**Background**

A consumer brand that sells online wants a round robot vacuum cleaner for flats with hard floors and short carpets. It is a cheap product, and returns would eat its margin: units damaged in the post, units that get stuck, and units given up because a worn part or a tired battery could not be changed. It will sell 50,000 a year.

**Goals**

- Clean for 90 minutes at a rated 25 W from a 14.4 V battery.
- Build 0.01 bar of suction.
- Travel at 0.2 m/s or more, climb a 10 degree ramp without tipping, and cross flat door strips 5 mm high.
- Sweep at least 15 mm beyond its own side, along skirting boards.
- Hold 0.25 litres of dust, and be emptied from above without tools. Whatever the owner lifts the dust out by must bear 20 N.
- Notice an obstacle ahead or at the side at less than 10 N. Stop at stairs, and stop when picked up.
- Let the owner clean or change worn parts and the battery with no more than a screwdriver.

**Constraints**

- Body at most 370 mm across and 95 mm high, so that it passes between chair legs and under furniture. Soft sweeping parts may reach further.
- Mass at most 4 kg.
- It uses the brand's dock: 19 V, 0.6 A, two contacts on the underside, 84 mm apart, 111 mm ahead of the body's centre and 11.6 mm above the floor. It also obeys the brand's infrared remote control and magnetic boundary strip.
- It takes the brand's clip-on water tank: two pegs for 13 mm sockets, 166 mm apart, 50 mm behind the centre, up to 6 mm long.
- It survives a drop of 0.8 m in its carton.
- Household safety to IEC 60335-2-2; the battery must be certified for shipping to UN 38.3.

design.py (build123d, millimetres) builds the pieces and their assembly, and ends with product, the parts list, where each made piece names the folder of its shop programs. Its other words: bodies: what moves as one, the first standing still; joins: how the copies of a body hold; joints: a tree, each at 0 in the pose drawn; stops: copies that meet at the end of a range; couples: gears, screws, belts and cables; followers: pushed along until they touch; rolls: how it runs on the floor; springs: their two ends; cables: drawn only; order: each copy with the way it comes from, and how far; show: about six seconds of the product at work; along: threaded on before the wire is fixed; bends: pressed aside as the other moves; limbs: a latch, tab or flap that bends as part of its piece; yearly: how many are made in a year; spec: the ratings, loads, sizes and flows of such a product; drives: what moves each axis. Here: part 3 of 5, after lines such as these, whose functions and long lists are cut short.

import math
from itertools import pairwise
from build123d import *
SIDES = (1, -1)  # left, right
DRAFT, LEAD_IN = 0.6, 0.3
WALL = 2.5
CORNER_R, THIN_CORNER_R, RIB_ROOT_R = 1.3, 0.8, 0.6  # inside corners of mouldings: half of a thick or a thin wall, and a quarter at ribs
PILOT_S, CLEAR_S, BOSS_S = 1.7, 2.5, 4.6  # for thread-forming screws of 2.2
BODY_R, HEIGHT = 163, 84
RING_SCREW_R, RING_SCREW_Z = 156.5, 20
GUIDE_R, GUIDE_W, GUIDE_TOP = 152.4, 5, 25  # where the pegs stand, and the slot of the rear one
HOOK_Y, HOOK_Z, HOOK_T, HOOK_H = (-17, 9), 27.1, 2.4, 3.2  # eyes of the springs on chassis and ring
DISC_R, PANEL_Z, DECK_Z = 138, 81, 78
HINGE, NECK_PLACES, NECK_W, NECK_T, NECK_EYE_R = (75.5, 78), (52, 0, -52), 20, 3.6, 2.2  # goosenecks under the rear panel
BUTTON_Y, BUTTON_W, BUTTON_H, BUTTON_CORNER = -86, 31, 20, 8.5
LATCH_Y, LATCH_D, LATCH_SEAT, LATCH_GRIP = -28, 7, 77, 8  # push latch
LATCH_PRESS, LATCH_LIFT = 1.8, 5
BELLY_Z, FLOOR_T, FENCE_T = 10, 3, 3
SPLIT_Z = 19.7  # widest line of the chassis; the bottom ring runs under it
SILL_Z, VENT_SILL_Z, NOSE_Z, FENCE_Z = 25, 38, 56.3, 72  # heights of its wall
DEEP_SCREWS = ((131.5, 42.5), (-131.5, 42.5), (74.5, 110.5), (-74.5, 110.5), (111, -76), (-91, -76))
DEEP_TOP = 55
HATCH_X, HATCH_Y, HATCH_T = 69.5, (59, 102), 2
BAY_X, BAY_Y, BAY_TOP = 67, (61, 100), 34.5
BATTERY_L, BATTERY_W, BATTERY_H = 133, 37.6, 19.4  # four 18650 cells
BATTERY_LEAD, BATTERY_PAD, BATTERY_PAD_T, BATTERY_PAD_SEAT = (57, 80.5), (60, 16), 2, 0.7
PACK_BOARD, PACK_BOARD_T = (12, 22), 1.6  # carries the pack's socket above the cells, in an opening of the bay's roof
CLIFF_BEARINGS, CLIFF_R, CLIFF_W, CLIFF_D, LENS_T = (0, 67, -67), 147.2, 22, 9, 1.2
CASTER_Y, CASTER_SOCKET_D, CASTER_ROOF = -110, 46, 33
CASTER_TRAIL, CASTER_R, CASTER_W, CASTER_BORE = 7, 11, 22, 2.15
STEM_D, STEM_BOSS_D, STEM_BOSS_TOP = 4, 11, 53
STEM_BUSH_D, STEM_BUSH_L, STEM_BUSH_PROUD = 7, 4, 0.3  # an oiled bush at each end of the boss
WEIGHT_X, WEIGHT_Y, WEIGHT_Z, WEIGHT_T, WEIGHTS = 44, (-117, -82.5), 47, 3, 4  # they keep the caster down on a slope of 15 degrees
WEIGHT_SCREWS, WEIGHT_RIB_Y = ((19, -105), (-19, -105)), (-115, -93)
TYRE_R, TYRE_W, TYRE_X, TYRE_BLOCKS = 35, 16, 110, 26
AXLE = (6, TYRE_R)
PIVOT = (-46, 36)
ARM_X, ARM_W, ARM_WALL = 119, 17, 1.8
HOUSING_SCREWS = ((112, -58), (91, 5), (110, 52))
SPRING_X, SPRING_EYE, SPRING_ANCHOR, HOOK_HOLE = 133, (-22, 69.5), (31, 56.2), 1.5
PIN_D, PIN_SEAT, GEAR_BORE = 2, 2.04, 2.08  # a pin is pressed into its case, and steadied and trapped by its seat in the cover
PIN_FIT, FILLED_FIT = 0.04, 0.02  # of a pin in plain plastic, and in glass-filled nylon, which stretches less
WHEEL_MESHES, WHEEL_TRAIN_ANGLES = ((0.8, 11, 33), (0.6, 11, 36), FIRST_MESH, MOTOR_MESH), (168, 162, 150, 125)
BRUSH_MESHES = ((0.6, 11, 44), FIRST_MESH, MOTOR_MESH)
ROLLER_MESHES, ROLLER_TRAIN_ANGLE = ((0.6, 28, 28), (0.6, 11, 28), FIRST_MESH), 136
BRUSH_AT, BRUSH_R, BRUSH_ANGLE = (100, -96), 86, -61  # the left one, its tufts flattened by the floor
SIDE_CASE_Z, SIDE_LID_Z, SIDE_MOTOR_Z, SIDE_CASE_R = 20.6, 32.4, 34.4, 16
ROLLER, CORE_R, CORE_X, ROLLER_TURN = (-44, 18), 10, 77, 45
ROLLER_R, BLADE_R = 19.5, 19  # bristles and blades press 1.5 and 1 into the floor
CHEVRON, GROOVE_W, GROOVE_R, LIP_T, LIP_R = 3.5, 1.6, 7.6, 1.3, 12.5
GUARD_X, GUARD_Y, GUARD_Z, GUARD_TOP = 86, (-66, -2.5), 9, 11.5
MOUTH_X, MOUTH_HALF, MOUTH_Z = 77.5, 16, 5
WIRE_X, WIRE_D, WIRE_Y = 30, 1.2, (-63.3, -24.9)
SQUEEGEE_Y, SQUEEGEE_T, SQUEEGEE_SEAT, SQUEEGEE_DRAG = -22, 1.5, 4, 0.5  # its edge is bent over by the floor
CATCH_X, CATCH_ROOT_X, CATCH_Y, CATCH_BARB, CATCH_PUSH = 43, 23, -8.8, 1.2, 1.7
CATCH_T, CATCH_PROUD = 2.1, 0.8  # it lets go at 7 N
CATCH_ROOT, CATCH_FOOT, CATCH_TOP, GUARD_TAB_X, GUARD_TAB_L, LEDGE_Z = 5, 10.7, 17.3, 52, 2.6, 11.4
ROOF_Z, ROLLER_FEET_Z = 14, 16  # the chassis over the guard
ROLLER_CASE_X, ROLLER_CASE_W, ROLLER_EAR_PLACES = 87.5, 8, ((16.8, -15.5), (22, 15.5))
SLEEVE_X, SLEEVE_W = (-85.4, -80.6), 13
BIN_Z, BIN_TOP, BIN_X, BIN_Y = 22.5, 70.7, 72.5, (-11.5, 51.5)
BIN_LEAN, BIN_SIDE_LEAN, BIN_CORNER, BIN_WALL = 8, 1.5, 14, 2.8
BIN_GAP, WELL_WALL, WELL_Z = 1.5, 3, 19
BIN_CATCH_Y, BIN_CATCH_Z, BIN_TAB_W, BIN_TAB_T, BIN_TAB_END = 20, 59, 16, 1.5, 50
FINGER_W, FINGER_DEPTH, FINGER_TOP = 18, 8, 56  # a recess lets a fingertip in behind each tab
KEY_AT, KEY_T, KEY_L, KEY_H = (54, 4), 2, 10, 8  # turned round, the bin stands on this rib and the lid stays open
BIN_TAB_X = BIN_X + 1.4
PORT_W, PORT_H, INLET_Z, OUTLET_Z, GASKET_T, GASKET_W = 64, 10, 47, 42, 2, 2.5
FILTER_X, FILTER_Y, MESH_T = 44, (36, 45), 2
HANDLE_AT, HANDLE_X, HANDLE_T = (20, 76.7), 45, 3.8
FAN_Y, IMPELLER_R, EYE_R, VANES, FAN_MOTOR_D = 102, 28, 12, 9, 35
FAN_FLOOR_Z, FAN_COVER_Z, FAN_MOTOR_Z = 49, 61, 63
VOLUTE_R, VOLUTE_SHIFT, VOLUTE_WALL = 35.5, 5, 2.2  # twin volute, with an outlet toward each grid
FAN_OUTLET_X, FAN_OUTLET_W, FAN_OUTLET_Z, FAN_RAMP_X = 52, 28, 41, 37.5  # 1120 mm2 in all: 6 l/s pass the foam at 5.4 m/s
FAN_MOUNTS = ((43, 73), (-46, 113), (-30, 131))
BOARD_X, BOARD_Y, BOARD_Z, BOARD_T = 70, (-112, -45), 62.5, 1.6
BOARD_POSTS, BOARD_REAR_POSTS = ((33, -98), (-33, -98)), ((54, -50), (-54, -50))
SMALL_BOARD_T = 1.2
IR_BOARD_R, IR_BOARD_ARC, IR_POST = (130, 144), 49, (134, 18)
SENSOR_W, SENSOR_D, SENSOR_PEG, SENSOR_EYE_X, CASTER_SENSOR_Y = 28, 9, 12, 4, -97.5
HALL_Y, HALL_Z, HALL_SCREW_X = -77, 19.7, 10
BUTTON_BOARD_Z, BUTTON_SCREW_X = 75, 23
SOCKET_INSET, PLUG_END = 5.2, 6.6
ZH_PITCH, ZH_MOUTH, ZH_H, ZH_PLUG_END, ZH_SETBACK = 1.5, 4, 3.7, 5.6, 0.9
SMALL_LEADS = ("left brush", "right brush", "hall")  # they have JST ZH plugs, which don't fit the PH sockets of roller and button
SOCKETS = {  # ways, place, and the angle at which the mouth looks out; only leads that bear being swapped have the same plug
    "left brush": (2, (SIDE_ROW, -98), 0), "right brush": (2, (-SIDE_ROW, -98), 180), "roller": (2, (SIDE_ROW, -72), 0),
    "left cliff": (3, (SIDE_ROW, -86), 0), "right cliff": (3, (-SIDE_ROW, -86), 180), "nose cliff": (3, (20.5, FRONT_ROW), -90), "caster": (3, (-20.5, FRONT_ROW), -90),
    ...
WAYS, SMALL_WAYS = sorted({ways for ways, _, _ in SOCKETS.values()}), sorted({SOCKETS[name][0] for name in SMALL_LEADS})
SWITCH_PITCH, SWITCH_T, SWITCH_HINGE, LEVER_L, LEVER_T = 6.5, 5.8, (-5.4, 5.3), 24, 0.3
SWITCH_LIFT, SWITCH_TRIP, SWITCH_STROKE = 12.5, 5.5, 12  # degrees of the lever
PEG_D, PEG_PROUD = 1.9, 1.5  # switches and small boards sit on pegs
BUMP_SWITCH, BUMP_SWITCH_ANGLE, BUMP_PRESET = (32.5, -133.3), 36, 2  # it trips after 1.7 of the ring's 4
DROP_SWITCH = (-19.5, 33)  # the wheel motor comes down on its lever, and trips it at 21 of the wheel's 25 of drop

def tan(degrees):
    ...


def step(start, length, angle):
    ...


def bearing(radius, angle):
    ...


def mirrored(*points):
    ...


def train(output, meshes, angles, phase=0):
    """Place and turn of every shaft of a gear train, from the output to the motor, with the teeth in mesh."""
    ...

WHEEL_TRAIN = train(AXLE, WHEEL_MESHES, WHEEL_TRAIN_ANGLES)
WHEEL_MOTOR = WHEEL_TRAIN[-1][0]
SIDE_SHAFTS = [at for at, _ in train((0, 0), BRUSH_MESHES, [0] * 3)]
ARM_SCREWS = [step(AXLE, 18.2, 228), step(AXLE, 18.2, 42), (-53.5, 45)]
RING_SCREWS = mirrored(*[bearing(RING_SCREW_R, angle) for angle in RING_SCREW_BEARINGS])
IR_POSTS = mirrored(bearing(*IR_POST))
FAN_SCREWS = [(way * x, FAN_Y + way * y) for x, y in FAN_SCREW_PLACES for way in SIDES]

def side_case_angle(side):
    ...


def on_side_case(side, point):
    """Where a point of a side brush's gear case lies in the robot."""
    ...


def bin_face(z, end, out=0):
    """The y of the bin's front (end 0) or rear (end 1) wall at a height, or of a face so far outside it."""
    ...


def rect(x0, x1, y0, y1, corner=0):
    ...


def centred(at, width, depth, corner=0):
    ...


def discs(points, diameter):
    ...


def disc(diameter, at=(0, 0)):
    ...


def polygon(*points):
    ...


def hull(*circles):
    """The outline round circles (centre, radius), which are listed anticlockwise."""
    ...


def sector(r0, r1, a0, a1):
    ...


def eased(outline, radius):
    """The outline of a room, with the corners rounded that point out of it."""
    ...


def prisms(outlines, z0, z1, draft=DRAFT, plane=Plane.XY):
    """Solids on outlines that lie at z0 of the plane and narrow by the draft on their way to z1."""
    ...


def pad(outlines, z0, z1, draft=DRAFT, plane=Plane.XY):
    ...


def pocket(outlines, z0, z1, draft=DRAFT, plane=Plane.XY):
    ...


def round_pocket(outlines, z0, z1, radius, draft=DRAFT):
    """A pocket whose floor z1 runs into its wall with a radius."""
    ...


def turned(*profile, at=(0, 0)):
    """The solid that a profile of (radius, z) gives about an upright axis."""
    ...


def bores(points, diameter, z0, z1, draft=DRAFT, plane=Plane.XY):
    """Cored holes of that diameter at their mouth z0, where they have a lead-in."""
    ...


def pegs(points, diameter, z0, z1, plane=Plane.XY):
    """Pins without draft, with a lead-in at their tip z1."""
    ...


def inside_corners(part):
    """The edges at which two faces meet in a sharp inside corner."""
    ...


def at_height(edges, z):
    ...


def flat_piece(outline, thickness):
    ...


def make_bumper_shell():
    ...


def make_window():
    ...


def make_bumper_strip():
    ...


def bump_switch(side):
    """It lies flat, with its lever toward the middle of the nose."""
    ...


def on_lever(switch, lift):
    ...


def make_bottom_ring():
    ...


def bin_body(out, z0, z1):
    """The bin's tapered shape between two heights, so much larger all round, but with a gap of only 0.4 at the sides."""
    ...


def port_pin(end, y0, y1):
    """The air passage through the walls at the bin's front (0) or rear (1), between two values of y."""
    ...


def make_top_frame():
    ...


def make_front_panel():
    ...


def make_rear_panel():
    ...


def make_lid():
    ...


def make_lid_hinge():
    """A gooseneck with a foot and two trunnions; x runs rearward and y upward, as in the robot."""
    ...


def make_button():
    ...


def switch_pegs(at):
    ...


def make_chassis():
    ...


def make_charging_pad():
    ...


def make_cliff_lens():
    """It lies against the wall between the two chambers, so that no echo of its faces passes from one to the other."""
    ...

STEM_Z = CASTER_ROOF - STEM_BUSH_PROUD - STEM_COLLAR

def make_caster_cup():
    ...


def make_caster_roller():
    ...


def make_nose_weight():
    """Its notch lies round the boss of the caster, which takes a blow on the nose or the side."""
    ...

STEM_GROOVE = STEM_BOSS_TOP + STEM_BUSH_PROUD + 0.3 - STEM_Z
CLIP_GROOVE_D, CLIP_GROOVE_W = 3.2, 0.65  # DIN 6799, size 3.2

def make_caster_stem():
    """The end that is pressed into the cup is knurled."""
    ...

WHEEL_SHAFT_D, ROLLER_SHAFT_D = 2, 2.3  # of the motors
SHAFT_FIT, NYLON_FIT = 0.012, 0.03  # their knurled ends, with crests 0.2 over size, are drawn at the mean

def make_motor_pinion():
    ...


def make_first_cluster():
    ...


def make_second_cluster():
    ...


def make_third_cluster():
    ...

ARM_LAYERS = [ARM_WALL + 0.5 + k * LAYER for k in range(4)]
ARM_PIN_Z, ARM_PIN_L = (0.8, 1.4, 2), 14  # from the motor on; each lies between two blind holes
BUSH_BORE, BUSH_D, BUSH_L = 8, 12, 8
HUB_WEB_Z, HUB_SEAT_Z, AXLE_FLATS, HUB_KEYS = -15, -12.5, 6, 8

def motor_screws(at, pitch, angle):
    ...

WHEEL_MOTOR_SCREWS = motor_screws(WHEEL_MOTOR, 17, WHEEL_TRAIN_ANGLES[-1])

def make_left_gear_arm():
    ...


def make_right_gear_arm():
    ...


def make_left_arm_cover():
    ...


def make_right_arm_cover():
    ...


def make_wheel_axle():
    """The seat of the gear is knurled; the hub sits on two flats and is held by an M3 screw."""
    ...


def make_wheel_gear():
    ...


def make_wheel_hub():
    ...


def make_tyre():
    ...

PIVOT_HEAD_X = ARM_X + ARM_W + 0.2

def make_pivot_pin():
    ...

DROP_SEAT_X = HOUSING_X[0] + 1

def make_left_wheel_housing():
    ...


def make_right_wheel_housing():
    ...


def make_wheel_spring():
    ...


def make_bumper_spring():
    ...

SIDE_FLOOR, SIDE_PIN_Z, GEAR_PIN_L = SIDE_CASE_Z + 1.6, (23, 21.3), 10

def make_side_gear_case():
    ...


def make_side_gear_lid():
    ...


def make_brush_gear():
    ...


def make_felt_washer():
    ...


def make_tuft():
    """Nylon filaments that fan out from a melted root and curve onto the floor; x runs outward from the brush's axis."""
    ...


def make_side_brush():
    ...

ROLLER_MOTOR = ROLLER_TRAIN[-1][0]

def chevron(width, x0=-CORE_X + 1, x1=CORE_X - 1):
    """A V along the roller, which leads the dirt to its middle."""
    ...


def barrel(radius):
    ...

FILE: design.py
def make_roller_blade():
    """Its foot is bonded between the core's lips with cyanoacrylate."""
    with BuildPart() as blade:
        pad(chevron(GROOVE_W - 0.1), GROOVE_R, ROLLER_R, 0)
        add(barrel(BLADE_R), mode=Mode.INTERSECT)
        pocket([centred((side * WIRE_X, 0), 4, 20) for side in SIDES], LIP_R, ROLLER_R, 0)
    return blade.part


def make_bristle_row():
    with BuildPart() as row:
        pad(chevron(GROOVE_W - 0.1), GROOVE_R, CORE_R + 0.5, 0)
        pad([chevron(1.2, side * x - 1.5, side * x + 1.5) for side in SIDES for x in (2, 6, 10, 14, 18, 22, 26, *range(34, 75, 4))], CORE_R + 0.5, ROLLER_R, 0)
        add(barrel(ROLLER_R), mode=Mode.INTERSECT)
    return row.part


STUB_D = 3


def make_roller_plug():
    with BuildPart() as plug:
        pad(disc(16), 0, -1.3, 0)
        pad(disc(12.68), 0, 7)
        pocket(disc(10) - disc(6), 7, 0.5)
        bores([(0, 0)], STUB_D - PIN_FIT, -1.3, 7, 0)
    return plug.part


def make_bearing_sleeve():
    with BuildPart() as sleeve:
        pad(centred((0, 0), SLEEVE_W, SLEEVE_W, 1.5), 0, SLEEVE_X[1] - SLEEVE_X[0], 0)
        bores([(0, 0)], 5.7, SLEEVE_X[1] - SLEEVE_X[0], 0.8, 0)
        pocket(disc(4), 0, 0.8, 0)
    return sleeve.part


def make_roller_guard():
    y = ROLLER[0]
    with BuildPart() as guard:
        pad(rect(-GUARD_X, GUARD_X, *GUARD_Y, 2), GUARD_TOP, GUARD_Z, 0)
        pad(rect(-MOUTH_X - 5, MOUTH_X + 5, GUARD_Y[0], SQUEEGEE_Y + 4.2, 2), GUARD_Z, MOUTH_Z, 25)
        pocket(rect(-MOUTH_X, MOUTH_X, y - MOUTH_HALF, y + MOUTH_HALF), MOUTH_Z, GUARD_TOP, -11)
        # the mouth is hollowed for the roller, but for the seats of the wires
        for x0, x1 in ((-MOUTH_X, -WIRE_X - 1.4), (1.4 - WIRE_X, WIRE_X - 1.4), (WIRE_X + 1.4, MOUTH_X)):
            pocket(disc(2 * ROLLER_R + 1, ROLLER), x0, x1, 0, Plane.YZ)
        pocket(centred((0, SQUEEGEE_Y), 2 * MOUTH_X - 3, SQUEEGEE_T + 0.05), MOUTH_Z, MOUTH_Z + SQUEEGEE_SEAT)
        pocket(discs(mirrored(*[(WIRE_X, end) for end in WIRE_Y]), WIRE_D + 0.06), MOUTH_Z, GUARD_TOP, 0)
        # slots that end the travel of the catches, and square seats for their roots
        roots = mirrored((CATCH_ROOT_X, CATCH_Y))
        pocket([rect(side * (CATCH_X - 3.5), side * (CATCH_X + 15), CATCH_Y - 3.8 - CATCH_PUSH, CATCH_Y + 4.4, 1) for side in SIDES], GUARD_Z, GUARD_TOP, 0)
        pocket([centred(at, CATCH_ROOT + 0.1, CATCH_ROOT + 0.1) for at in roots], CATCH_FOOT, GUARD_TOP, 0)
        pocket(discs(roots, CLEAR_S), GUARD_Z, GUARD_TOP, 0)
        pocket(discs(mirrored((70, CATCH_Y - 3)), 4), GUARD_Z, GUARD_Z + 0.8, 0)
        # two tabs reach forward over ledges of the chassis
        pad([centred((side * GUARD_TAB_X, GUARD_Y[0]), 10, 2 * GUARD_TAB_L) for side in SIDES], GUARD_TOP, GUARD_TOP + 1.8, 0)
    return guard.part


def guard_catch(side):
    """A spring bar with a thumb pad and a barb; y runs upward, and z forward from the middle of the bar."""
    tip = -1 - CATCH_BARB
    barb = polygon((ROOF_Z + 0.1, 0.8), (ROOF_Z + 0.1, tip), (ROOF_Z + 0.6, tip), (CATCH_TOP, -0.7), (CATCH_TOP, 0.8))
    with BuildPart() as catch:
        pad([rect(CATCH_ROOT_X, CATCH_X + 3, GUARD_TOP + 0.2, CATCH_TOP), rect(CATCH_X - 3, CATCH_X + 3, GUARD_Z, ROOF_Z)], -0.8, CATCH_T - 0.8, 0)
        for way in SIDES:
            pad(rect(CATCH_ROOT_X - CATCH_ROOT / 2, CATCH_ROOT_X + CATCH_ROOT / 2, CATCH_FOOT, CATCH_TOP), 0, way * CATCH_ROOT / 2, 0)
            pad(rect(CATCH_X - 3, CATCH_X + 3, GUARD_Z - CATCH_PROUD, GUARD_Z + 1.6, 0.6), 0, way * 3.8, 1)
        pad(barb, CATCH_X - 3, CATCH_X + 3, 0, Plane.YZ)
        bores([(CATCH_ROOT_X, 0)], PILOT_S + 0.1, -CATCH_FOOT, 0.8 - CATCH_TOP, plane=Plane.XZ)
        if side < 0:
            mirror(about=Plane.YZ, mode=Mode.REPLACE)
    return catch.part


def make_left_catch():
    return guard_catch(1)


def make_right_catch():
    return guard_catch(-1)


WIRE_Z, WIRE_TOP, WIRE_BEND = MOUTH_Z - 1.3, GUARD_TOP - 0.3, 1.3


def make_guard_wire():
    front, rear = WIRE_Y
    with BuildPart() as wire:
        with BuildLine(Plane.YZ) as path:
            FilletPolyline((front, WIRE_TOP), (front, WIRE_Z), (rear, WIRE_Z), (rear, WIRE_TOP), radius=WIRE_BEND)
        with BuildSketch(Plane((0, front, WIRE_TOP))):
            Circle(WIRE_D / 2)
        sweep(path=path.line)
    return wire.part


def make_squeegee():
    return flat_piece(rect(1.6 - MOUTH_X, MOUTH_X - 1.6, -MOUTH_Z - SQUEEGEE_DRAG, SQUEEGEE_SEAT), SQUEEGEE_T)


# ---------------------------------------------------------------- dust bin

BIN_FLOOR, COVER_Z, COVER_T, COVER_RIBS = BIN_Z + BIN_WALL, BIN_TOP + BIN_GAP, 2.6, (0, 18)
BIN_BARB, BIN_BARB_W = 0.9, 9.4
FILTER_BOX_X, FILTER_BOX_Y = FILTER_X + 2.5, FILTER_Y[0] - MESH_T - 2.5


def bin_rim(inset):
    half = BIN_X + (BIN_TOP - BIN_Z) * tan(BIN_SIDE_LEAN) - inset
    return rect(-half, half, bin_face(BIN_TOP, 0, -inset), bin_face(BIN_TOP, 1, -inset), BIN_CORNER + 0.2 - inset)


def filter_box(out):
    return rect(-FILTER_BOX_X - out, FILTER_BOX_X + out, FILTER_BOX_Y - out, BODY_R)


def tab_window(side, reach):
    return prisms(centred((BIN_CATCH_Y, BIN_CATCH_Z + 2), BIN_BARB_W + 0.6, 4), side * (BIN_TAB_X - 1), side * reach, 0, Plane.YZ)[0]


def finger_outlines(out):
    return [rect(side * (BIN_X - FINGER_DEPTH - out), side * (BIN_X + 9), BIN_CATCH_Y - FINGER_W / 2 - out, BIN_CATCH_Y + FINGER_W / 2 + out, 3 + out) for side in SIDES]


def make_bin():
    tip, top = BIN_TAB_X + BIN_BARB, BIN_CATCH_Z + 3.8
    barb = (BIN_X, top), (BIN_X, BIN_CATCH_Z), (tip, BIN_CATCH_Z), (tip, BIN_CATCH_Z + 0.8), (BIN_X + 0.9, top)
    with BuildPart() as tub:
        add(bin_body(0, BIN_Z, BIN_TOP))
        fillet(at_height(tub.edges(), BIN_Z), CORNER_R + BIN_WALL)
        add(bin_body(-BIN_WALL, BIN_FLOOR, BIN_TOP), mode=Mode.SUBTRACT)
        # recesses for the fingers, and the socket of the well's key
        add([wall & bin_body(-BIN_WALL / 2, BIN_Z, BIN_TOP) for wall in prisms(finger_outlines(WALL), BIN_FLOOR, FINGER_TOP + WALL)])
        pocket(finger_outlines(0), BIN_Z, FINGER_TOP)
        pad(centred(KEY_AT, KEY_T + 6, KEY_L + 10, 3), BIN_FLOOR, BIN_Z + KEY_H + WALL)
        # rails for mesh and filter; the corners in which these sit stay square
        walls = [rect(side * (FILTER_X + 0.1), side * FILTER_BOX_X, FILTER_BOX_Y, BIN_Y[1] + 10) for side in SIDES]
        add([wall & bin_body(-BIN_WALL / 2, BIN_Z, BIN_TOP + 1) for wall in prisms(walls, BIN_FLOOR, BIN_TOP)])
        fillet(inside_corners(tub.part), CORNER_R)
        pocket(rect(-FILTER_X - 0.1, FILTER_X + 0.1, FILTER_BOX_Y + 1, FILTER_Y[1] + 1.5), BIN_FLOOR, BIN_FLOOR + 2 * CORNER_R, -DRAFT)
        pad([rect(side * (FILTER_X - 4), side * (FILTER_X + 1.3), y, y + 2.4) for side in SIDES for y in (FILTER_BOX_Y, FILTER_Y[1] + 0.1)], BIN_FLOOR, BIN_TOP)
        pocket(centred(KEY_AT, KEY_T + 2, KEY_L + 6, 1), BIN_Z, BIN_Z + KEY_H + 0.5)
        pad([polygon(*[(side * x, z) for x, z in barb]) for side in SIDES], -BIN_CATCH_Y - BIN_BARB_W / 2, -BIN_CATCH_Y + BIN_BARB_W / 2, 0, Plane.XZ)
        add([port_pin(0, -22, -8), port_pin(1, 49.5, 60)], mode=Mode.SUBTRACT)
    return tub.part


def make_bin_cover():
    """Two tabs hang outside the bin and catch under its barbs; two ribs keep it flat on its gasket."""
    top, ears = COVER_Z + COVER_T, centred((0, BIN_CATCH_Y), 2 * (BIN_TAB_X + BIN_TAB_T), BIN_TAB_W)
    with BuildPart() as cover:
        pad(bin_rim(0) + ears, COVER_Z, top, 0)
        pad(bin_rim(BIN_WALL + 0.5) - bin_rim(BIN_WALL + 1.9) - filter_box(0.5), COVER_Z, BIN_TOP - 2.5)
        pad([centred((0, y), 2 * (BIN_X - 3), 1.8) for y in COVER_RIBS], COVER_Z, COVER_Z - 13)
        pad(ears - rect(-BIN_TAB_X, BIN_TAB_X, -BODY_R, BODY_R), COVER_Z, BIN_TAB_END, 0.5)
        add([tab_window(side, BODY_R) for side in SIDES], mode=Mode.SUBTRACT)
        for side in SIDES:
            lug = hull((HANDLE_AT, 2.1), ((HANDLE_AT[0], top - 1), 2.5)) & rect(0, BODY_R, top - 0.5, HEIGHT)
            pad(lug, side * (HANDLE_X - 7.2), side * (HANDLE_X - 4.2), 0, Plane.YZ)
            pocket(disc(PIN_D + 0.25, HANDLE_AT), side * (HANDLE_X - 7.2), side * (HANDLE_X - 4.2), 0, Plane.YZ)
    return cover.part


def make_cover_gasket():
    """Soft open-cell foam: a bead on the rim, and one that runs along the rails and across the filter."""
    y = sum(FILTER_Y) / 2
    bead = rect(-FILTER_BOX_X, FILTER_BOX_X, y - GASKET_W / 2, BODY_R) - rect(-FILTER_X, FILTER_X, y + GASKET_W / 2, BODY_R)
    return flat_piece(bin_rim(0) - (bin_rim(BIN_WALL) - bead), GASKET_T)


def make_bin_handle():
    """A bail that lies folded forward; its origin is on its hinge."""
    with BuildPart() as handle:
        for face in (-HANDLE_T / 2, HANDLE_T / 2):
            pad(centred((0, 0), 2 * HANDLE_X - 0.4, 60, 10) - centred((0, 0), 2 * HANDLE_X - 7.6, 48, 6) & rect(-HANDLE_X, HANDLE_X, -30, -0.2), 0, face, 1)
        for side in SIDES:
            pad(disc(HANDLE_T - 0.04), side * (HANDLE_X - 4), side * HANDLE_X, 0, Plane.YZ)
            pocket(disc(PIN_D - PIN_FIT), side * (HANDLE_X - 4), side * HANDLE_X, 0, Plane.YZ)
    return handle.part


FLAP_T, FLAP_ROOT, FLAP_OPEN = 0.5, PORT_H / 2 + 2.5, 50  # it is glued above its root, and the draught lifts it


def make_bin_flap():
    return flat_piece(rect(-PORT_W / 2 - 3, PORT_W / 2 + 3, -PORT_H / 2 - 2.5, PORT_H / 2 + 9, 2), FLAP_T)


def make_port_gasket():
    """Soft open-cell foam."""
    return flat_piece(centred((0, 0), PORT_W + 2 * GASKET_W, PORT_H + 2 * GASKET_W, 2 + GASKET_W) - centred((0, 0), PORT_W, PORT_H, 2), GASKET_T)


FILTER_H, FILTER_DEPTH, SEAL_T, SEAL_GAP = BIN_TOP - BIN_FLOOR, FILTER_Y[1] - FILTER_Y[0], 3, 2.05
MESH_PEGS, MESH_PEG_D, MESH_PEG_L = mirrored((30, SEAL_GAP + 1), (30, FILTER_H - 1)), 1.2, 3  # the mesh is plugged onto the filter, whose seal holds both in the rails
MESH_GRIP = (12, 16)


def cassette_outline(out, top=FILTER_H):
    """The filter's frame, which tapers as its rails do."""
    half = lambda z: FILTER_X + 0.1 - SEAL_GAP + out + z * tan(DRAFT)
    foot = SEAL_GAP - out
    return polygon((half(foot), foot), (half(top), top), (-half(top), top), (-half(foot), foot))


def make_hepa_filter():
    pleats = 20
    xs = [(k / pleats - 1) * (FILTER_X - SEAL_GAP - 1) for k in range(2 * pleats + 1)]
    fold = [(x, 0.5 if k % 2 else FILTER_DEPTH - 2) for k, x in enumerate(xs)]
    with BuildPart() as cassette:
        pad(cassette_outline(0) - cassette_outline(-2, FILTER_H - 2), 0, -FILTER_DEPTH, 0, Plane.XZ)
        pad(polygon(*fold, *[(x, y + 1.5) for x, y in fold[::-1]]), SEAL_GAP + 1, FILTER_H - 1, 0)
        pocket(discs(MESH_PEGS, MESH_PEG_D - 0.04), 0, -MESH_PEG_L - 0.5, 0, Plane.XZ)
    return cassette.part


def make_filter_seal():
    with BuildPart() as seal:
        pad(cassette_outline(SEAL_T) - cassette_outline(0), 0, -FILTER_DEPTH, 0, Plane.XZ)
    return seal.part


def make_mesh_filter():
    with BuildPart() as screen:
        pad(rect(-FILTER_X, FILTER_X, 0, FILTER_H), 0, MESH_T, 0, Plane.XZ)
        pocket([centred((x, FILTER_H / 2 + 1), 18.5, FILTER_H - 7, 1) for x, _ in mirrored((10.5, 0), (31.5, 0))], 0.2, MESH_T, 0, Plane.XZ)
        pegs(MESH_PEGS, MESH_PEG_D, 0, -MESH_PEG_L, Plane.XZ)
        # a grip by which both filters are drawn out
        pad(rect(-MESH_T - MESH_GRIP[0], -0.2, FILTER_H - 1 - MESH_GRIP[1], FILTER_H - 1, 1), -0.8, 0.8, 0, Plane.YZ)
    return screen.part


# ---------------------------------------------------------------- fan

FAN_DUCT_Z = BAY_TOP + 0.5
FAN_TOP = FAN_FLOOR_Z + 2
VANE_Z, BACK_Z = (53, 58.8), 60
TENON_R, TENON_W, TENON_H = (15, 25), 0.9, 0.4
DUCT_PEGS = mirrored((35.5, 68))


def fan_duct_outline(inset):
    front = bin_face(FAN_DUCT_Z, 1, 2 * BIN_GAP + WELL_WALL)
    funnel = polygon((-37 + inset, front), (37 - inset, front), (37 - inset, 70 - inset / 3), (16 - inset, FAN_Y + 9), (-16 + inset, FAN_Y + 9), (-37 + inset, 70 - inset / 3))
    return funnel + disc(42 - 2 * inset, (0, FAN_Y))


def ahead_of_fan(inset=0):
    face = lambda z: bin_face(z, 1, 2 * BIN_GAP + WELL_WALL + inset)
    return prisms(polygon((face(BIN_Z), BIN_Z), (face(HEIGHT), HEIGHT), (0, HEIGHT), (0, BIN_Z)), -BODY_R, BODY_R, 0, Plane.YZ)[0]


def make_fan_duct():
    with BuildPart() as duct:
        pad(fan_duct_outline(0), FAN_FLOOR_Z, FAN_DUCT_Z)
        add(ahead_of_fan(), mode=Mode.SUBTRACT)
        room = fan_duct_outline(3) & rect(-BODY_R, BODY_R, bin_face(FAN_FLOOR_Z, 1, 2 * BIN_GAP + WELL_WALL + 1.6), BODY_R)
        round_pocket(eased(room, CORNER_R), FAN_FLOOR_Z, FAN_DUCT_Z + 2, THIN_CORNER_R)
        add(port_pin(1, 50, 64), mode=Mode.SUBTRACT)
        pegs(DUCT_PEGS, 1.6, FAN_FLOOR_Z, FAN_FLOOR_Z + 1)
    return duct.part


def volute_outline(out, reach=0):
    """Two scrolls: each begins at a tongue beside one outlet, and widens round the impeller to the other; the outlets are drawn on by reach."""
    narrowing = (VOLUTE_R - FAN_OUTLET_W) / (FAN_OUTLET_X - VOLUTE_SHIFT)
    scroll = disc(2 * (VOLUTE_R + out), (-VOLUTE_SHIFT, 0)) & rect(-VOLUTE_SHIFT, BODY_R, -BODY_R, out)
    scroll += polygon((-VOLUTE_SHIFT, out), (-VOLUTE_SHIFT, -VOLUTE_R - out), (-FAN_OUTLET_X - reach, narrowing * reach - FAN_OUTLET_W - out), (-FAN_OUTLET_X - reach, out))
    with BuildSketch() as outline:
        add([scroll, Rot(0, 0, 180) * scroll])
        fillet(outline.vertices().filter_by(lambda kink: abs(kink.X) < 2 * VOLUTE_SHIFT), IMPELLER_R + out)
    return Pos(0, FAN_Y) * outline.sketch


def over_ramps(below):
    """All that lies over the fan's floor, which falls toward the outlets, or over a face so far below it."""
    far, fall = FAN_OUTLET_X + 5, (FAN_TOP - FAN_OUTLET_Z) / (FAN_OUTLET_X - FAN_RAMP_X)
    half = [(FAN_RAMP_X, FAN_TOP - below), (far, FAN_TOP - below - fall * (far - FAN_RAMP_X)), (far, HEIGHT)]
    return prisms(polygon(*half, *[(-x, z) for x, z in half[::-1]]), 0, -BODY_R, 0, Plane.XZ)[0]


def volute_room():
    room = prisms(volute_outline(0, 3), FAN_COVER_Z, FAN_DUCT_Z)[0] & over_ramps(0)
    floor = room.faces().filter_by(lambda face: face.normal_at().Z < -0.5)
    return room.fillet(CORNER_R, floor.edges().filter_by(Axis.Y, reverse=True))


def make_fan_case():
    with BuildPart() as case:
        # the volute stands with a rounded foot on the flange that shuts the duct
        pad(disc(3 * FAN_OUTLET_X, (0, FAN_Y)), FAN_FLOOR_Z, FAN_TOP, 0)
        pad(volute_outline(VOLUTE_WALL), FAN_FLOOR_Z, FAN_COVER_Z)
        fillet(at_height(inside_corners(case.part), FAN_TOP), CORNER_R)
        add(prisms(fan_duct_outline(0), FAN_FLOOR_Z, FAN_COVER_Z, 1), mode=Mode.INTERSECT)
        pad(volute_outline(VOLUTE_WALL), FAN_FLOOR_Z, FAN_COVER_Z)
        add(prisms(volute_outline(VOLUTE_WALL), FAN_FLOOR_Z, FAN_DUCT_Z)[0] & over_ramps(FAN_TOP - FAN_FLOOR_Z))
        add(volute_room(), mode=Mode.SUBTRACT)
        pad([hull((mount, 5.5), ((0, FAN_Y), 9)) for mount in FAN_MOUNTS], FAN_FLOOR_Z, FAN_FLOOR_Z + 1.5, 0)
        pad(discs(FAN_SCREWS, 5.6), FAN_FLOOR_Z, FAN_COVER_Z)
        add(ahead_of_fan(), mode=Mode.SUBTRACT)
        pocket([disc(2 * EYE_R + 4, (0, FAN_Y)), discs(FAN_MOUNTS, 6)], FAN_FLOOR_Z, FAN_TOP, 0)
        bores(FAN_SCREWS, PILOT_S + 0.1, FAN_COVER_Z, FAN_COVER_Z - 7)
        pocket(discs(DUCT_PEGS, 1.7), FAN_FLOOR_Z, FAN_FLOOR_Z + 1.1, 0)
    return case.part


FAN_MOTOR_SCREWS = motor_screws((0, FAN_Y), 22, 180)


def make_fan_cover():
    with BuildPart() as cover:
        pad(volute_outline(VOLUTE_WALL - 0.1) + discs(FAN_SCREWS, 5.4), FAN_COVER_Z, FAN_MOTOR_Z, 0)
        lips = (volute_outline(-0.05) - volute_outline(-1.15)) & (centred((0, FAN_Y), 56, 80) - centred((0, FAN_Y), 56, 20))
        pad(lips, FAN_COVER_Z, FAN_COVER_Z - 0.8, 0)
        pocket([disc(10.1, (0, FAN_Y)), discs(FAN_MOTOR_SCREWS, 2.8), discs(FAN_SCREWS, CLEAR_S)], FAN_COVER_Z, FAN_MOTOR_Z, 0)
        pocket(discs(FAN_MOTOR_SCREWS, 5.6), FAN_COVER_Z, FAN_COVER_Z + 1.4, 45)
    return cover.part


def vanes(width):
    with BuildSketch() as vane:
        with BuildLine():
            middle = ThreePointArc(step((0, 0), EYE_R, 0), step((0, 0), 20, 35), step((0, 0), IMPELLER_R - 0.8, 60))
        SlotArc(middle, width)
    return [Rot(0, 0, 360 * k / VANES) * vane.sketch for k in range(VANES)]


def tenons(play):
    """A tenon on each vane centres the shroud and is welded into it."""
    return [vane & (disc(2 * (TENON_R[1] + play)) - disc(2 * (TENON_R[0] - play))) for vane in vanes(TENON_W + 2 * play)]


def make_impeller():
    """It turns clockwise, seen from above, and its vanes sweep back. The shaft bottoms in its hub. The welded rotor is balanced by nicking the rim of its back"""
    with BuildPart() as impeller:
        add(turned((0, BACK_Z), (IMPELLER_R, BACK_Z), (IMPELLER_R, VANE_Z[1]), (5.5, VANE_Z[1]), (3.4, VANE_Z[1] - 1.6), (2.9, VANE_Z[0] - 1.2), (0, VANE_Z[0] - 1.2)))
        pad(vanes(1.2), VANE_Z[1], VANE_Z[0], 1.2)
        fillet(at_height(inside_corners(impeller.part), VANE_Z[1]).filter_by(lambda root: root.radius != 5.5), RIB_ROOT_R)
        pad(tenons(0), VANE_Z[0], VANE_Z[0] - TENON_H, 0)
        bores([(0, 0)], 2.98, BACK_Z, VANE_Z[0], 0)
        pocket(disc(1.2), VANE_Z[0], VANE_Z[0] - 1.2, 0)
    return impeller.part


def make_impeller_shroud():
    low = VANE_Z[0] - 1.4
    with BuildPart() as shroud:
        add(turned((EYE_R + 0.8, VANE_Z[0]), (IMPELLER_R, VANE_Z[0]), (IMPELLER_R, low), (EYE_R + 1.3, low), (EYE_R + 1.2, FAN_FLOOR_Z + 0.6), (EYE_R, FAN_FLOOR_Z + 0.6), (EYE_R + 0.05, VANE_Z[0] - 0.8)))
        pocket(tenons(0.02), VANE_Z[0], VANE_Z[0] - TENON_H, 0)
    return shroud.part


def make_exhaust_foam():
    """Coarse open-cell foam."""
    return flat_piece(centred((0, 0), FAN_OUTLET_W + 2 * VOLUTE_WALL, FAN_MOTOR_Z - FAN_OUTLET_Z + 2, 2), 6)


# ---------------------------------------------------------------- bare boards

def board(outline, holes, hole_d, thickness):
    with BuildPart() as laminate:
        pad(outline, 0, thickness, 0)
        pocket(discs(holes, hole_d), 0, thickness, 0)
    return laminate.part


def make_main_board():
    return board(rect(-BOARD_X, BOARD_X, *BOARD_Y, 3), BOARD_POSTS + BOARD_REAR_POSTS, CLEAR_S, BOARD_T)


def make_infrared_board():
    return board(sector(*IR_BOARD_R, -IR_BOARD_ARC, IR_BOARD_ARC), IR_POSTS, CLEAR_S, SMALL_BOARD_T)


def make_sensor_board():
    return board(centred((0, 0), SENSOR_W, SENSOR_D, 2), mirrored((SENSOR_PEG, 0)), PIN_D, SMALL_BOARD_T)


def make_hall_board():
    return board(centred((0, 0), 2 * HALL_SCREW_X + 8, 11, 2), mirrored((HALL_SCREW_X, 0)), CLEAR_S, SMALL_BOARD_T)


def make_button_board():
    return board(centred((0, 0), 2 * BUTTON_SCREW_X + 8, 14, 2), mirrored((BUTTON_SCREW_X, 0)), CLEAR_S, SMALL_BOARD_T)


# ---------------------------------------------------------------- bought parts

def pan_screw(d, length, pointed=True):
    head, high = (1.9 * d, 0.83 * d) if pointed else (2 * d, 0.84 * d)
    tip = [(0.1 * d, -length), (d / 2, 0.8 * d - length)] if pointed else [(d / 2 - 0.3, -length), (d / 2, 0.3 - length)]
    with BuildPart() as screw:
        add(turned((0, -length), *tip, (d / 2, 0), (head / 2, 0), (head / 2, 0.5 * high), (0.33 * head, high), (0, high)))
        pocket(centred((0, 0), d, 0.22 * d) + centred((0, 0), 0.22 * d, d), high, 0.35 * high, 0)
    return screw.part


def countersunk_screw(d, length):
    with BuildPart() as screw:
        add(turned((0, -length), (d / 2 - 0.25, -length), (d / 2, 0.25 - length), (d / 2, -0.62 * d), (1.12 * d, 0), (0, 0)))
        with BuildSketch():
            RegularPolygon(0.75, 6, major_radius=False)
        extrude(amount=-1, mode=Mode.SUBTRACT)
    return screw.part


def dowel(d, length):
    with BuildPart() as pin:
        pad(disc(d), 0, length, 0)
        chamfer(pin.edges().filter_by(GeomType.CIRCLE), 0.1 * d)
    return pin.part


def grooved_pin(d, length, grooved, head=False):
    """It points down from z = 0. The ridges beside its three grooves bite into the hole."""
    ridge, tip = 0.07 * d, 0.3 * d
    with BuildPart() as pin:
        add(turned((0, 0), (d / 2, 0), (d / 2, tip - length), (0.38 * d, -length), (0, -length)))
        pad(discs([bearing(1.075 * d / 2 - ridge, 120 * k + way * 17) for k in range(3) for way in SIDES], 2 * ridge), 0, -min(grooved, length - tip), 0)
        pocket([Rot(0, 0, 120 * k) * Location((0, -d / 2), 45) * centred((0, 0), 0.2 * d, 0.2 * d) for k in range(3)], 0, -min(grooved, length - tip), 0)
        if head:
            with BuildSketch(Plane.XZ):
                with BuildLine():
                    TangentArc((0, 0.6 * d), (0.875 * d, 0), tangent=(1, 0))
                    Polyline((0.875 * d, 0), (0, 0), (0, 0.6 * d))
                make_face()
            revolve(axis=Axis.Z)
    return pin.part


def bush(bore, d, length):
    with BuildPart() as sleeve:
        pad(disc(d) - disc(bore), 0, length, 0)
        chamfer(sleeve.edges().filter_by(GeomType.CIRCLE), 0.3)
    return sleeve.part


def make_e_clip():
    return flat_piece(disc(7) - disc(CLIP_GROOVE_D) - polygon((0, -1.35), (4, -1.6), (4, 1.6), (0, 1.35)), 0.6)


def make_grommet():
    with BuildPart() as grommet:
        for z in (0, -3):
            pad(disc(9), z, z + 1.5, 0)
        fillet(grommet.edges().filter_by(GeomType.CIRCLE), 0.6)
        pad(disc(6), -1.5, 0, 0)
        pocket(disc(4), -3, 1.5, 0)
        fillet(grommet.edges().filter_by(GeomType.CIRCLE).filter_by(lambda rim: rim.radius < 2.1), 0.3)
    return grommet.part


def make_grommet_sleeve():
    """The screw clamps it solid, and its flange squeezes the grommet by 0.5."""
    with BuildPart() as sleeve:
        add(turned((1.55, -1.5), (2, -1.5), (2, 2.5), (4, 2.5), (4, 3), (1.55, 3)))
    return sleeve.part


def make_push_on_washer():
    slits = [Rot(0, 0, 120 * k) * rect(0, 2, -0.15, 0.15) for k in range(3)]
    return flat_piece(disc(6) - disc(PEG_D - 0.08) - slits, 0.2)


def motor_can(d, length, boss_d, shaft_d, pitch):
    """A motor's can and end cap; the front face lies on z = 0, with two M2.5 holes along y."""
    with BuildPart() as can:
        pad(disc(d), 0, 3 - length, 0)
        fillet(can.edges().group_by(Axis.Z)[-1], 0.8)
        pad(disc(d - 1), 3 - length, -length, 0)
        pad(disc(boss_d), 0, 1.5, 0)
        pocket(disc(shaft_d + 0.04), 1.5, 1 - length, 0)
        pocket(discs([(0, pitch / 2), (0, -pitch / 2)], 2.5), 0, -4, 0)
    return can.part


def motor_shaft(d, out, inside):
    with BuildPart() as shaft:
        pad(disc(d), -inside, out, 0)
        pegs([(0, 0)], d + SHAFT_FIT, 1.8, out)
    return shaft.part


WHEEL_MOTOR_L, SIDE_MOTOR_L, ROLLER_MOTOR_L, FAN_MOTOR_L = 30.8, 19.5, 37.8, 15
SIDE_TAB_TURN = 90  # the brush motors' tabs lie along their gear cases, clear of the infrared board
FAN_LEAD, ENCODER_LEAD, TAB_R = (25, 0, -5.4), (8.5, 0, -WHEEL_MOTOR_L - 6.5), 9  # where the leads leave the motors


def make_wheel_motor():
    with BuildPart() as motor:
        add(motor_can(24.4, WHEEL_MOTOR_L, 6.4, WHEEL_SHAFT_D, 17))
        # encoder board on the terminals, with its Hall sensor and keyed socket
        pad([centred((0, way * 8.5), 2, 0.6) for way in SIDES], -WHEEL_MOTOR_L, -WHEEL_MOTOR_L - 1, 0)
        pad(disc(23), -WHEEL_MOTOR_L - 1, -WHEEL_MOTOR_L - 2.2, 0)
        pad([centred((8.5, 0), 4, 11), centred((-8, 0), 1.6, 4)], -WHEEL_MOTOR_L - 2.2, -WHEEL_MOTOR_L - 6.5, 0)
        pocket(disc(WHEEL_SHAFT_D + 0.04), 0, -WHEEL_MOTOR_L - 3, 0)
    return motor.part


def make_wheel_motor_shaft():
    with BuildPart() as shaft:
        add(motor_shaft(WHEEL_SHAFT_D, 5.6, WHEEL_MOTOR_L + 5))
        pad(disc(12), -WHEEL_MOTOR_L - 3, -WHEEL_MOTOR_L - 6, 0)  # the encoder's magnet
    return shaft.part


def tabbed_motor(d, length, boss_d, shaft_d, pitch, tab, turn=0):
    with BuildPart() as motor:
        add(motor_can(d, length, boss_d, shaft_d, pitch))
        pad(disc(boss_d), -length, -length - 1.2, 0)
        pad([Rot(0, 0, turn) * centred((0, way * TAB_R), 2.4, 0.4) for way in SIDES], -length, -length - tab, 0)
    return motor.part


def make_fan_motor():
    with BuildPart() as motor:
        add(motor_can(FAN_MOTOR_D, FAN_MOTOR_L, 10, 3, 22))
        pad(rect(10, FAN_LEAD[0], -6, 6), -2, -3.2, 0)  # the driver board's tongue and its socket
        pad(rect(FAN_LEAD[0] - 5, FAN_LEAD[0], -6, 6), -3.2, -7.6, 0)
    return motor.part


SOCKET_MOUTH, SOCKET_H = 4.4, 5.5
PACK_WAYS, SOCKET_L = SOCKETS["battery"][0], 6
PACK_SOCKET = Location(Plane((BATTERY_LEAD[0] - SOCKET_H / 2, 0, BATTERY_H + PACK_BOARD_T + SOCKET_L - SOCKET_MOUTH), (0, 0, 1), (1, 0, 0)))


def make_battery():
    cell = 18.8
    with BuildPart() as pack:
        for way in SIDES:
            pad(disc(cell, (way * (BATTERY_W - cell) / 2, BATTERY_H / 2)), -BATTERY_L / 2, BATTERY_L / 2, 0, Plane.YZ)
        pad(centred((0, 0), BATTERY_L, BATTERY_W - cell), 0, BATTERY_H, 0)  # sleeve, with the protection board between the cells
        pad(centred((BATTERY_LEAD[0], 0), *PACK_BOARD), BATTERY_H - 0.5, BATTERY_H + PACK_BOARD_T, 0)
        pad(centred((BATTERY_LEAD[0], 0), SOCKET_H, 2 * PACK_WAYS + 3.9), BATTERY_H + PACK_BOARD_T, BATTERY_H + PACK_BOARD_T + SOCKET_L, 0)
        add(PACK_SOCKET * prisms(plug_body(PACK_WAYS, 0), 0, SOCKET_MOUTH, 0, Plane.YZ)[0], mode=Mode.SUBTRACT)
    return pack.part

def make_switch_case():
    with BuildPart() as case:
        pad(rect(-6.4, 6.4, -1.5, 5, 0.4), 0, SWITCH_T, 0)
        pad([centred((x, -3.25), 0.5, 3.5) for x in (-5.08, 0, 5.08)], SWITCH_T / 2 - 0.6, SWITCH_T / 2 + 0.6, 0)
        pocket(discs(switch_pegs((0, 0)), PIN_D), 0, SWITCH_T, 0)
        pocket(disc(1.3, SWITCH_HINGE), SWITCH_T / 2 - 1.7, SWITCH_T / 2 + 1.7, 0)
    return case.part


def make_switch_lever():
    """Its origin is on its hinge."""
    with BuildPart() as lever:
        pad(disc(1.2) + rect(0, LEVER_L, -LEVER_T / 2, LEVER_T / 2), SWITCH_T / 2 - 1.6, SWITCH_T / 2 + 1.6, 0)
    return lever.part


def make_tact_switch():
    with BuildPart() as body:
        pad(centred((0, 0), 6, 6), 0, 3.5, 0)
        pad([centred((0, way * 2.25), 9, 0.7) for way in SIDES], 0, 0.3, 0)
        pocket(disc(3.7), 3.5, 2, 0)
    return body.part


def make_tact_button():
    with BuildPart() as button:
        pad(disc(3.5), 2.7, 4.3, 0)
    return button.part


def plug_body(ways, more):
    """The plug and its key, seen from the mouth."""
    return centred((0, SOCKET_H / 2 - 0.2), 2 * ways + 1.8 + more, 3.7 + more) + centred((0, SOCKET_H - 1), 1.6 + more, 1.2 + more)


def socket(ways):
    """JST PH, side entry; the mouth looks along x."""
    with BuildPart() as header:
        pad(rect(SOCKET_MOUTH - SOCKET_L, SOCKET_MOUTH, -ways - 1.95, ways + 1.95), 0, SOCKET_H, 0)
        pad([rect(-SOCKET_MOUTH, 0, y - 0.25, y + 0.25) for y in range(1 - ways, ways, 2)], 0, 0.5, 0)
        pocket(plug_body(ways, 0), SOCKET_MOUTH, 0, 0, Plane.YZ)
    return header.part


def plug(ways):
    with BuildPart() as housing:
        pad(plug_body(ways, 0.04), 0, PLUG_END - 1, 0, Plane.YZ)
        pad(centred((0, SOCKET_H / 2), 2 * ways + 3.8, 4.5), PLUG_END - 1, PLUG_END, 0, Plane.YZ)
    return housing.part


def small_plug_body(ways, more):
    return centred((0, ZH_H / 2 - 0.1), ZH_PITCH * ways + 0.1 + more, 2.2 + more) + centred((0, ZH_H - 0.8), 1.2 + more, 0.8 + more)


def small_socket(ways):
    """JST ZH, side entry; the mouth looks along x."""
    with BuildPart() as header:
        pad(centred((ZH_MOUTH - SOCKET_L / 2, 0), SOCKET_L, ZH_PITCH * ways + 3), 0, ZH_H, 0)
        pad([centred((ZH_MOUTH - SOCKET_L, ZH_PITCH * (k - (ways - 1) / 2)), 1.4, 0.5) for k in range(ways)], 0, 0.5, 0)
        pocket(small_plug_body(ways, 0), ZH_MOUTH, 0, 0, Plane.YZ)
    return header.part


def small_plug(ways):
    with BuildPart() as housing:
        pad(small_plug_body(ways, 0.04), 0, ZH_PLUG_END - 1, 0, Plane.YZ)
        pad(centred((0, ZH_H / 2), ZH_PITCH * ways + 1.5, 3.4), ZH_PLUG_END - 1, ZH_PLUG_END, 0, Plane.YZ)
    return housing.part


STRIKE_T = 1


def make_latch_barrel():
    """Two wings snap out under the boss."""
    radius, low = LATCH_D / 2, -LATCH_GRIP - 0.1
    wing = (2.4, -16), (radius - 0.2, -16), (radius + 0.6, low), (radius - 0.2, low), (2.4, -14.8)
    with BuildPart() as barrel_body:
        add(turned((0, -17), (radius - 0.5, -17), (radius, -16), (radius, 0), (radius + 0.9, 0), (radius + 0.9, 0.6), (1.85, 0.6), (1.85, -14), (0, -14)))
        pocket([rect(side * 2.4, side * LATCH_D, -LATCH_D, LATCH_D) for side in SIDES], low + 0.5, -17, 0)
        pad([polygon(*[(side * x, z) for x, z in wing]) for side in SIDES], -1, 1, 0, Plane.XZ)
    return barrel_body.part


def make_latch_plunger():
    with BuildPart() as plunger:
        pad(disc(3.5), LATCH_PRESS - 14, PANEL_Z - STRIKE_T - LATCH_SEAT, 0)
    return plunger.part


def make_latch_strike():
    return flat_piece(disc(8), STRIKE_T)


# ---------------------------------------------------------------- assembly

def along_x(x, at, turn=0, way=1):
    """A place with its z along the robot's x; at is (y, z)."""
    return Location(Plane((x, *at), (0, *step((0, 0), 1, turn)), (way, 0, 0)))


def upright(at, z, turn=0, way=1):
    return Location(Plane((*at, z), (*step((0, 0), 1, turn), 0), (0, 0, way)))


def in_arm(side, z, at, turn=0, way=1):
    return along_x(side * (ARM_X + z), at, turn, side * way)


def brush_train(side):
    turn = BRUSH_ANGLE if side > 0 else 180 - BRUSH_ANGLE
    return train((side * BRUSH_AT[0], BRUSH_AT[1]), BRUSH_MESHES, [side_case_angle(side)] * 3, turn)


def on_port(end, out, thickness):
    """A place for a flat piece on the bin's inlet (0) or outlet (1), beginning so far outside the bin."""
    z, way = (INLET_Z, OUTLET_Z)[end], 2 * end - 1
    return Location(Plane((0, bin_face(z, end, out), z), (-way, 0, 0), (0, way, -tan(BIN_LEAN)))) * Pos(0, 0, min(thickness, 0))


def spring_ends(side):
    return (side * SPRING_X, *SPRING_EYE), (side * SPRING_X, *SPRING_ANCHOR)


def bumper_spring_ends(side):
    return [(side * GUIDE_R, y, HOOK_Z) for y in HOOK_Y]


def drop_switch(side):
    return along_x(side * (DROP_SEAT_X - SWITCH_T / 2) + SWITCH_T / 2, DROP_SWITCH, 180, -1)


def socket_place(name):
    _, at, angle = SOCKETS[name]
    return upright(at, BOARD_Z + BOARD_T, angle)


def with_ways(ways, small=False):
    return [name for name, socket in SOCKETS.items() if socket[0] == ways and (name in SMALL_LEADS) == small]


def cliff_board_place(angle):
    """It lies face down, with its lead at the end that is nearer the nose."""
    return upright(bearing(CLIFF_R, angle), SILL_Z + SMALL_BOARD_T, angle + (180 if angle > 0 else 0), -1)


def brush_motor_place(side):
    return upright(on_side_case(side, SIDE_SHAFTS[3]), SIDE_MOTOR_Z, side_case_angle(side), -1)


def wheel_motor_place(side):
    return in_arm(side, 0, WHEEL_MOTOR, WHEEL_TRAIN_ANGLES[-1])


FAN_MOTOR_PLACE, ROLLER_MOTOR_PLACE = upright((0, FAN_Y), FAN_MOTOR_Z, 180, -1), along_x(ROLLER_CASE_X, ROLLER_MOTOR, ROLLER_TRAIN_ANGLE)
CASTER_BOARD_PLACE, HALL_BOARD_PLACE = upright((0, CASTER_SENSOR_Y), CASTER_ROOF + WALL + SMALL_BOARD_T, 180, -1), upright((0, HALL_Y), HALL_Z + SMALL_BOARD_T, 0, -1)
BUTTON_BOARD_PLACE, FLAP_PLACE = Pos(0, BUTTON_Y, BUTTON_BOARD_Z - SMALL_BOARD_T), on_port(0, -BIN_WALL, -FLAP_T)
BATTERY_PLACE = Pos(0, sum(BAY_Y) / 2, BELLY_Z + HATCH_T)

if __name__ == "__main__":
    screw_22x6, screw_22x9, screw_26x8 = pan_screw(2.2, 6.5), pan_screw(2.2, 9.5), pan_screw(2.6, 8)
    screw_29x8, screw_29x9, screw_29x13, screw_29x19, screw_29x25 = (pan_screw(2.9, length) for length in (8, 9.5, 13, 19, 25))
    screw_m25, screw_m3, sunk_m25 = pan_screw(2.5, 5, False), pan_screw(3, 8, False), countersunk_screw(2.5, 5)
    pin_10, pin_14, handle_pin = dowel(PIN_D, GEAR_PIN_L), dowel(PIN_D, ARM_PIN_L), grooved_pin(PIN_D, 8, 8, head=True)
    nose_weight, grommet_sleeve, push_on_washer = make_nose_weight(), make_grommet_sleeve(), make_push_on_washer()
    first_cluster, second_cluster, third_cluster, motor_pinion = make_first_cluster(), make_second_cluster(), make_third_cluster(), make_motor_pinion()
    wheel_gear, wheel_axle, wheel_hub, tyre, axle_bush = make_wheel_gear(), make_wheel_axle(), make_wheel_hub(), make_tyre(), bush(BUSH_BORE, BUSH_D, BUSH_L)
    wheel_motor, wheel_shaft, pivot_pin, wheel_spring = make_wheel_motor(), make_wheel_motor_shaft(), make_pivot_pin(), make_wheel_spring()
    side_case, side_lid, brush_gear, side_brush, tuft, felt = make_side_gear_case(), make_side_gear_lid(), make_brush_gear(), make_side_brush(), make_tuft(), make_felt_washer()
    side_motor, side_shaft = tabbed_motor(32, SIDE_MOTOR_L, 6.4, WHEEL_SHAFT_D, 22, 2, SIDE_TAB_TURN), motor_shaft(WHEEL_SHAFT_D, 5.5, SIDE_MOTOR_L - 1.5)
    switch_case, switch_lever, e_clip, bumper_spring = make_switch_case(), make_switch_lever(), make_e_clip(), make_bumper_spring()
    cliff_lens, sensor_board, contact, gasket, grommet = make_cliff_lens(), make_sensor_board(), make_charging_pad(), make_port_gasket(), make_grommet()
    stem_bush, exhaust_foam = bush(STEM_D + 0.05, STEM_BUSH_D, STEM_BUSH_L), make_exhaust_foam()
    blade, bristles, guard_wire, lid_hinge = make_roller_blade(), make_bristle_row(), make_guard_wire(), make_lid_hinge()
    sockets, plugs = ({ways: make(ways) for ways in WAYS} for make in (socket, plug))
    small_sockets, small_plugs = ({ways: make(ways) for ways in SMALL_WAYS} for make in (small_socket, small_plug))
    here, caster, roller, fan = Location(), Pos(0, CASTER_Y), Location((0, *ROLLER), (ROLLER_TURN, 0, 0)), Pos(0, FAN_Y)
    side_cases = [upright((side * BRUSH_AT[0], BRUSH_AT[1]), 0, side_case_angle(side)) for side in SIDES]
    brushes = [upright(at, 0, turn) for at, turn in (brush_train(side)[0] for side in SIDES)]
    in_roller_case = lambda z, at, turn=0: along_x(ROLLER_CASE_X + z, at, turn)

    assembly = Compound(children=[
        here * make_chassis(),  # Chassis-1
        here * make_top_frame(),  # Top frame-1
        *[upright(at, DEEP_TOP - WALL, 0, -1) * screw_29x13 for at in DEEP_SCREWS],  # Deep screw
        here * make_front_panel(),  # Front panel-1
        here * make_rear_panel(),  # Rear panel-1
        here * make_lid(),  # Lid-1
        *[along_x(x, (0, 0)) * lid_hinge for x in NECK_PLACES],  # Lid hinge
        Pos(0, LATCH_Y, LATCH_SEAT) * make_latch_barrel(),  # Push latch-1
        Pos(0, LATCH_Y, LATCH_SEAT) * make_latch_plunger(),  # Latch plunger-1
        Pos(0, LATCH_Y, PANEL_Z - STRIKE_T) * make_latch_strike(),  # Latch strike-1
        here * make_button(),  # Button-1
        BUTTON_BOARD_PLACE * make_button_board(),  # Button board-1
        Pos(0, BUTTON_Y, BUTTON_BOARD_Z) * make_tact_switch(),  # Tact switch-1
        Pos(0, BUTTON_Y, BUTTON_BOARD_Z) * make_tact_button(),  # Tact plunger-1
        *[upright(at, BUTTON_BOARD_Z - SMALL_BOARD_T, 0, -1) * screw_22x6 for at in mirrored((BUTTON_SCREW_X, BUTTON_Y))],  # Button board screw

        here * make_bumper_shell(),  # Bumper shell-1
        here * make_window(),  # Window-1
        here * make_bumper_strip(),  # Bumper strip-1
        here * make_bottom_ring(),  # Bottom ring-1
        *[upright(at, RING_SCREW_Z, 0, -1) * screw_22x9 for at in RING_SCREWS],  # Ring screw
        *[Location(bumper_spring_ends(side)[0], (-90, 0, 0)) * bumper_spring for side in SIDES],  # Bumper spring
        *[bump_switch(side) * switch_case for side in SIDES],  # Bumper switch
        *[on_lever(bump_switch(side), SWITCH_LIFT - BUMP_PRESET) * switch_lever for side in SIDES],  # Bumper switch lever
        *[Pos(*at, SILL_Z + SWITCH_T) * push_on_washer for at in mirrored(step(BUMP_SWITCH, -SWITCH_PITCH / 2, BUMP_SWITCH_ANGLE))],  # Switch washer

        caster * make_caster_cup(),  # Caster cup-1
        caster * Pos(0, 0, STEM_Z) * make_caster_stem(),  # Caster stem-1
        *[caster * Pos(0, 0, z) * stem_bush for z in (CASTER_ROOF - STEM_BUSH_PROUD, STEM_BOSS_TOP + STEM_BUSH_PROUD - STEM_BUSH_L)],  # Stem bush
        caster * upright((0, 0), STEM_Z + STEM_GROOVE + 0.02, 90) * e_clip,  # Stem clip-1
        caster * along_x(0, (CASTER_TRAIL, CASTER_R)) * make_caster_roller(),  # Caster roller-1
        caster * along_x(16, (CASTER_TRAIL, CASTER_R)) * grooved_pin(PIN_D, 32, 4.5),  # Caster axle-1
        *[Pos(0, 0, WEIGHT_Z + k * WEIGHT_T) * nose_weight for k in range(WEIGHTS)],  # Nose weight
        *[Pos(*at, WEIGHT_Z + WEIGHTS * WEIGHT_T) * screw_29x19 for at in WEIGHT_SCREWS],  # Weight screw

        Location(Plane.YZ.offset(ARM_X)) * make_left_gear_arm(),  # Left gear arm-1
        Location(Plane.YZ.offset(-ARM_X)) * make_right_gear_arm(),  # Right gear arm-1
        Location(Plane.YZ.offset(ARM_X)) * make_left_arm_cover(),  # Left arm cover-1
        Location(Plane.YZ.offset(-ARM_X)) * make_right_arm_cover(),  # Right arm cover-1
        *[in_arm(side, ARM_W - 1, at) * screw_22x9 for side in SIDES for at in ARM_SCREWS],  # Arm screw
        *[wheel_motor_place(side) * wheel_motor for side in SIDES],  # Wheel motor
        *[in_arm(side, 0, WHEEL_MOTOR) * wheel_shaft for side in SIDES],  # Wheel motor shaft
        *[in_arm(side, ARM_WALL, at) * screw_m25 for side in SIDES for at in WHEEL_MOTOR_SCREWS],  # Wheel motor screw
        *[in_arm(side, 2, *WHEEL_TRAIN[4]) * motor_pinion for side in SIDES],  # Motor pinion
        *[in_arm(side, ARM_LAYERS[0], *WHEEL_TRAIN[3]) * first_cluster for side in SIDES],  # First cluster
        *[in_arm(side, ARM_LAYERS[1], *WHEEL_TRAIN[2]) * second_cluster for side in SIDES],  # Second cluster
        *[in_arm(side, ARM_LAYERS[2], *WHEEL_TRAIN[1]) * third_cluster for side in SIDES],  # Third cluster
        *[in_arm(side, foot, at) * pin_14 for side in SIDES for (at, _), foot in zip(WHEEL_TRAIN[3:0:-1], ARM_PIN_Z)],  # Arm gear pin
        *[in_arm(side, 0, AXLE) * wheel_gear for side in SIDES],  # Wheel gear
        *[in_arm(side, 0, AXLE) * wheel_axle for side in SIDES],  # Wheel axle
        *[in_arm(side, -BUSH_L, AXLE) * axle_bush for side in SIDES],  # Axle bush
        *[in_arm(side, 0, AXLE) * wheel_hub for side in SIDES],  # Wheel hub
        *[along_x(side * TYRE_X, AXLE, 0, side) * tyre for side in SIDES],  # Tyre
        *[in_arm(side, HUB_WEB_Z, AXLE, 0, -1) * screw_m3 for side in SIDES],  # Hub screw
        here * make_left_wheel_housing(),  # Left wheel housing-1
        here * make_right_wheel_housing(),  # Right wheel housing-1
        *[Pos(side * x, y, SPLIT_Z + WALL) * screw_29x9 for side in SIDES for x, y in HOUSING_SCREWS],  # Housing screw
        *[along_x(side * PIVOT_HEAD_X, PIVOT, 0, -side) * pivot_pin for side in SIDES],  # Pivot pin
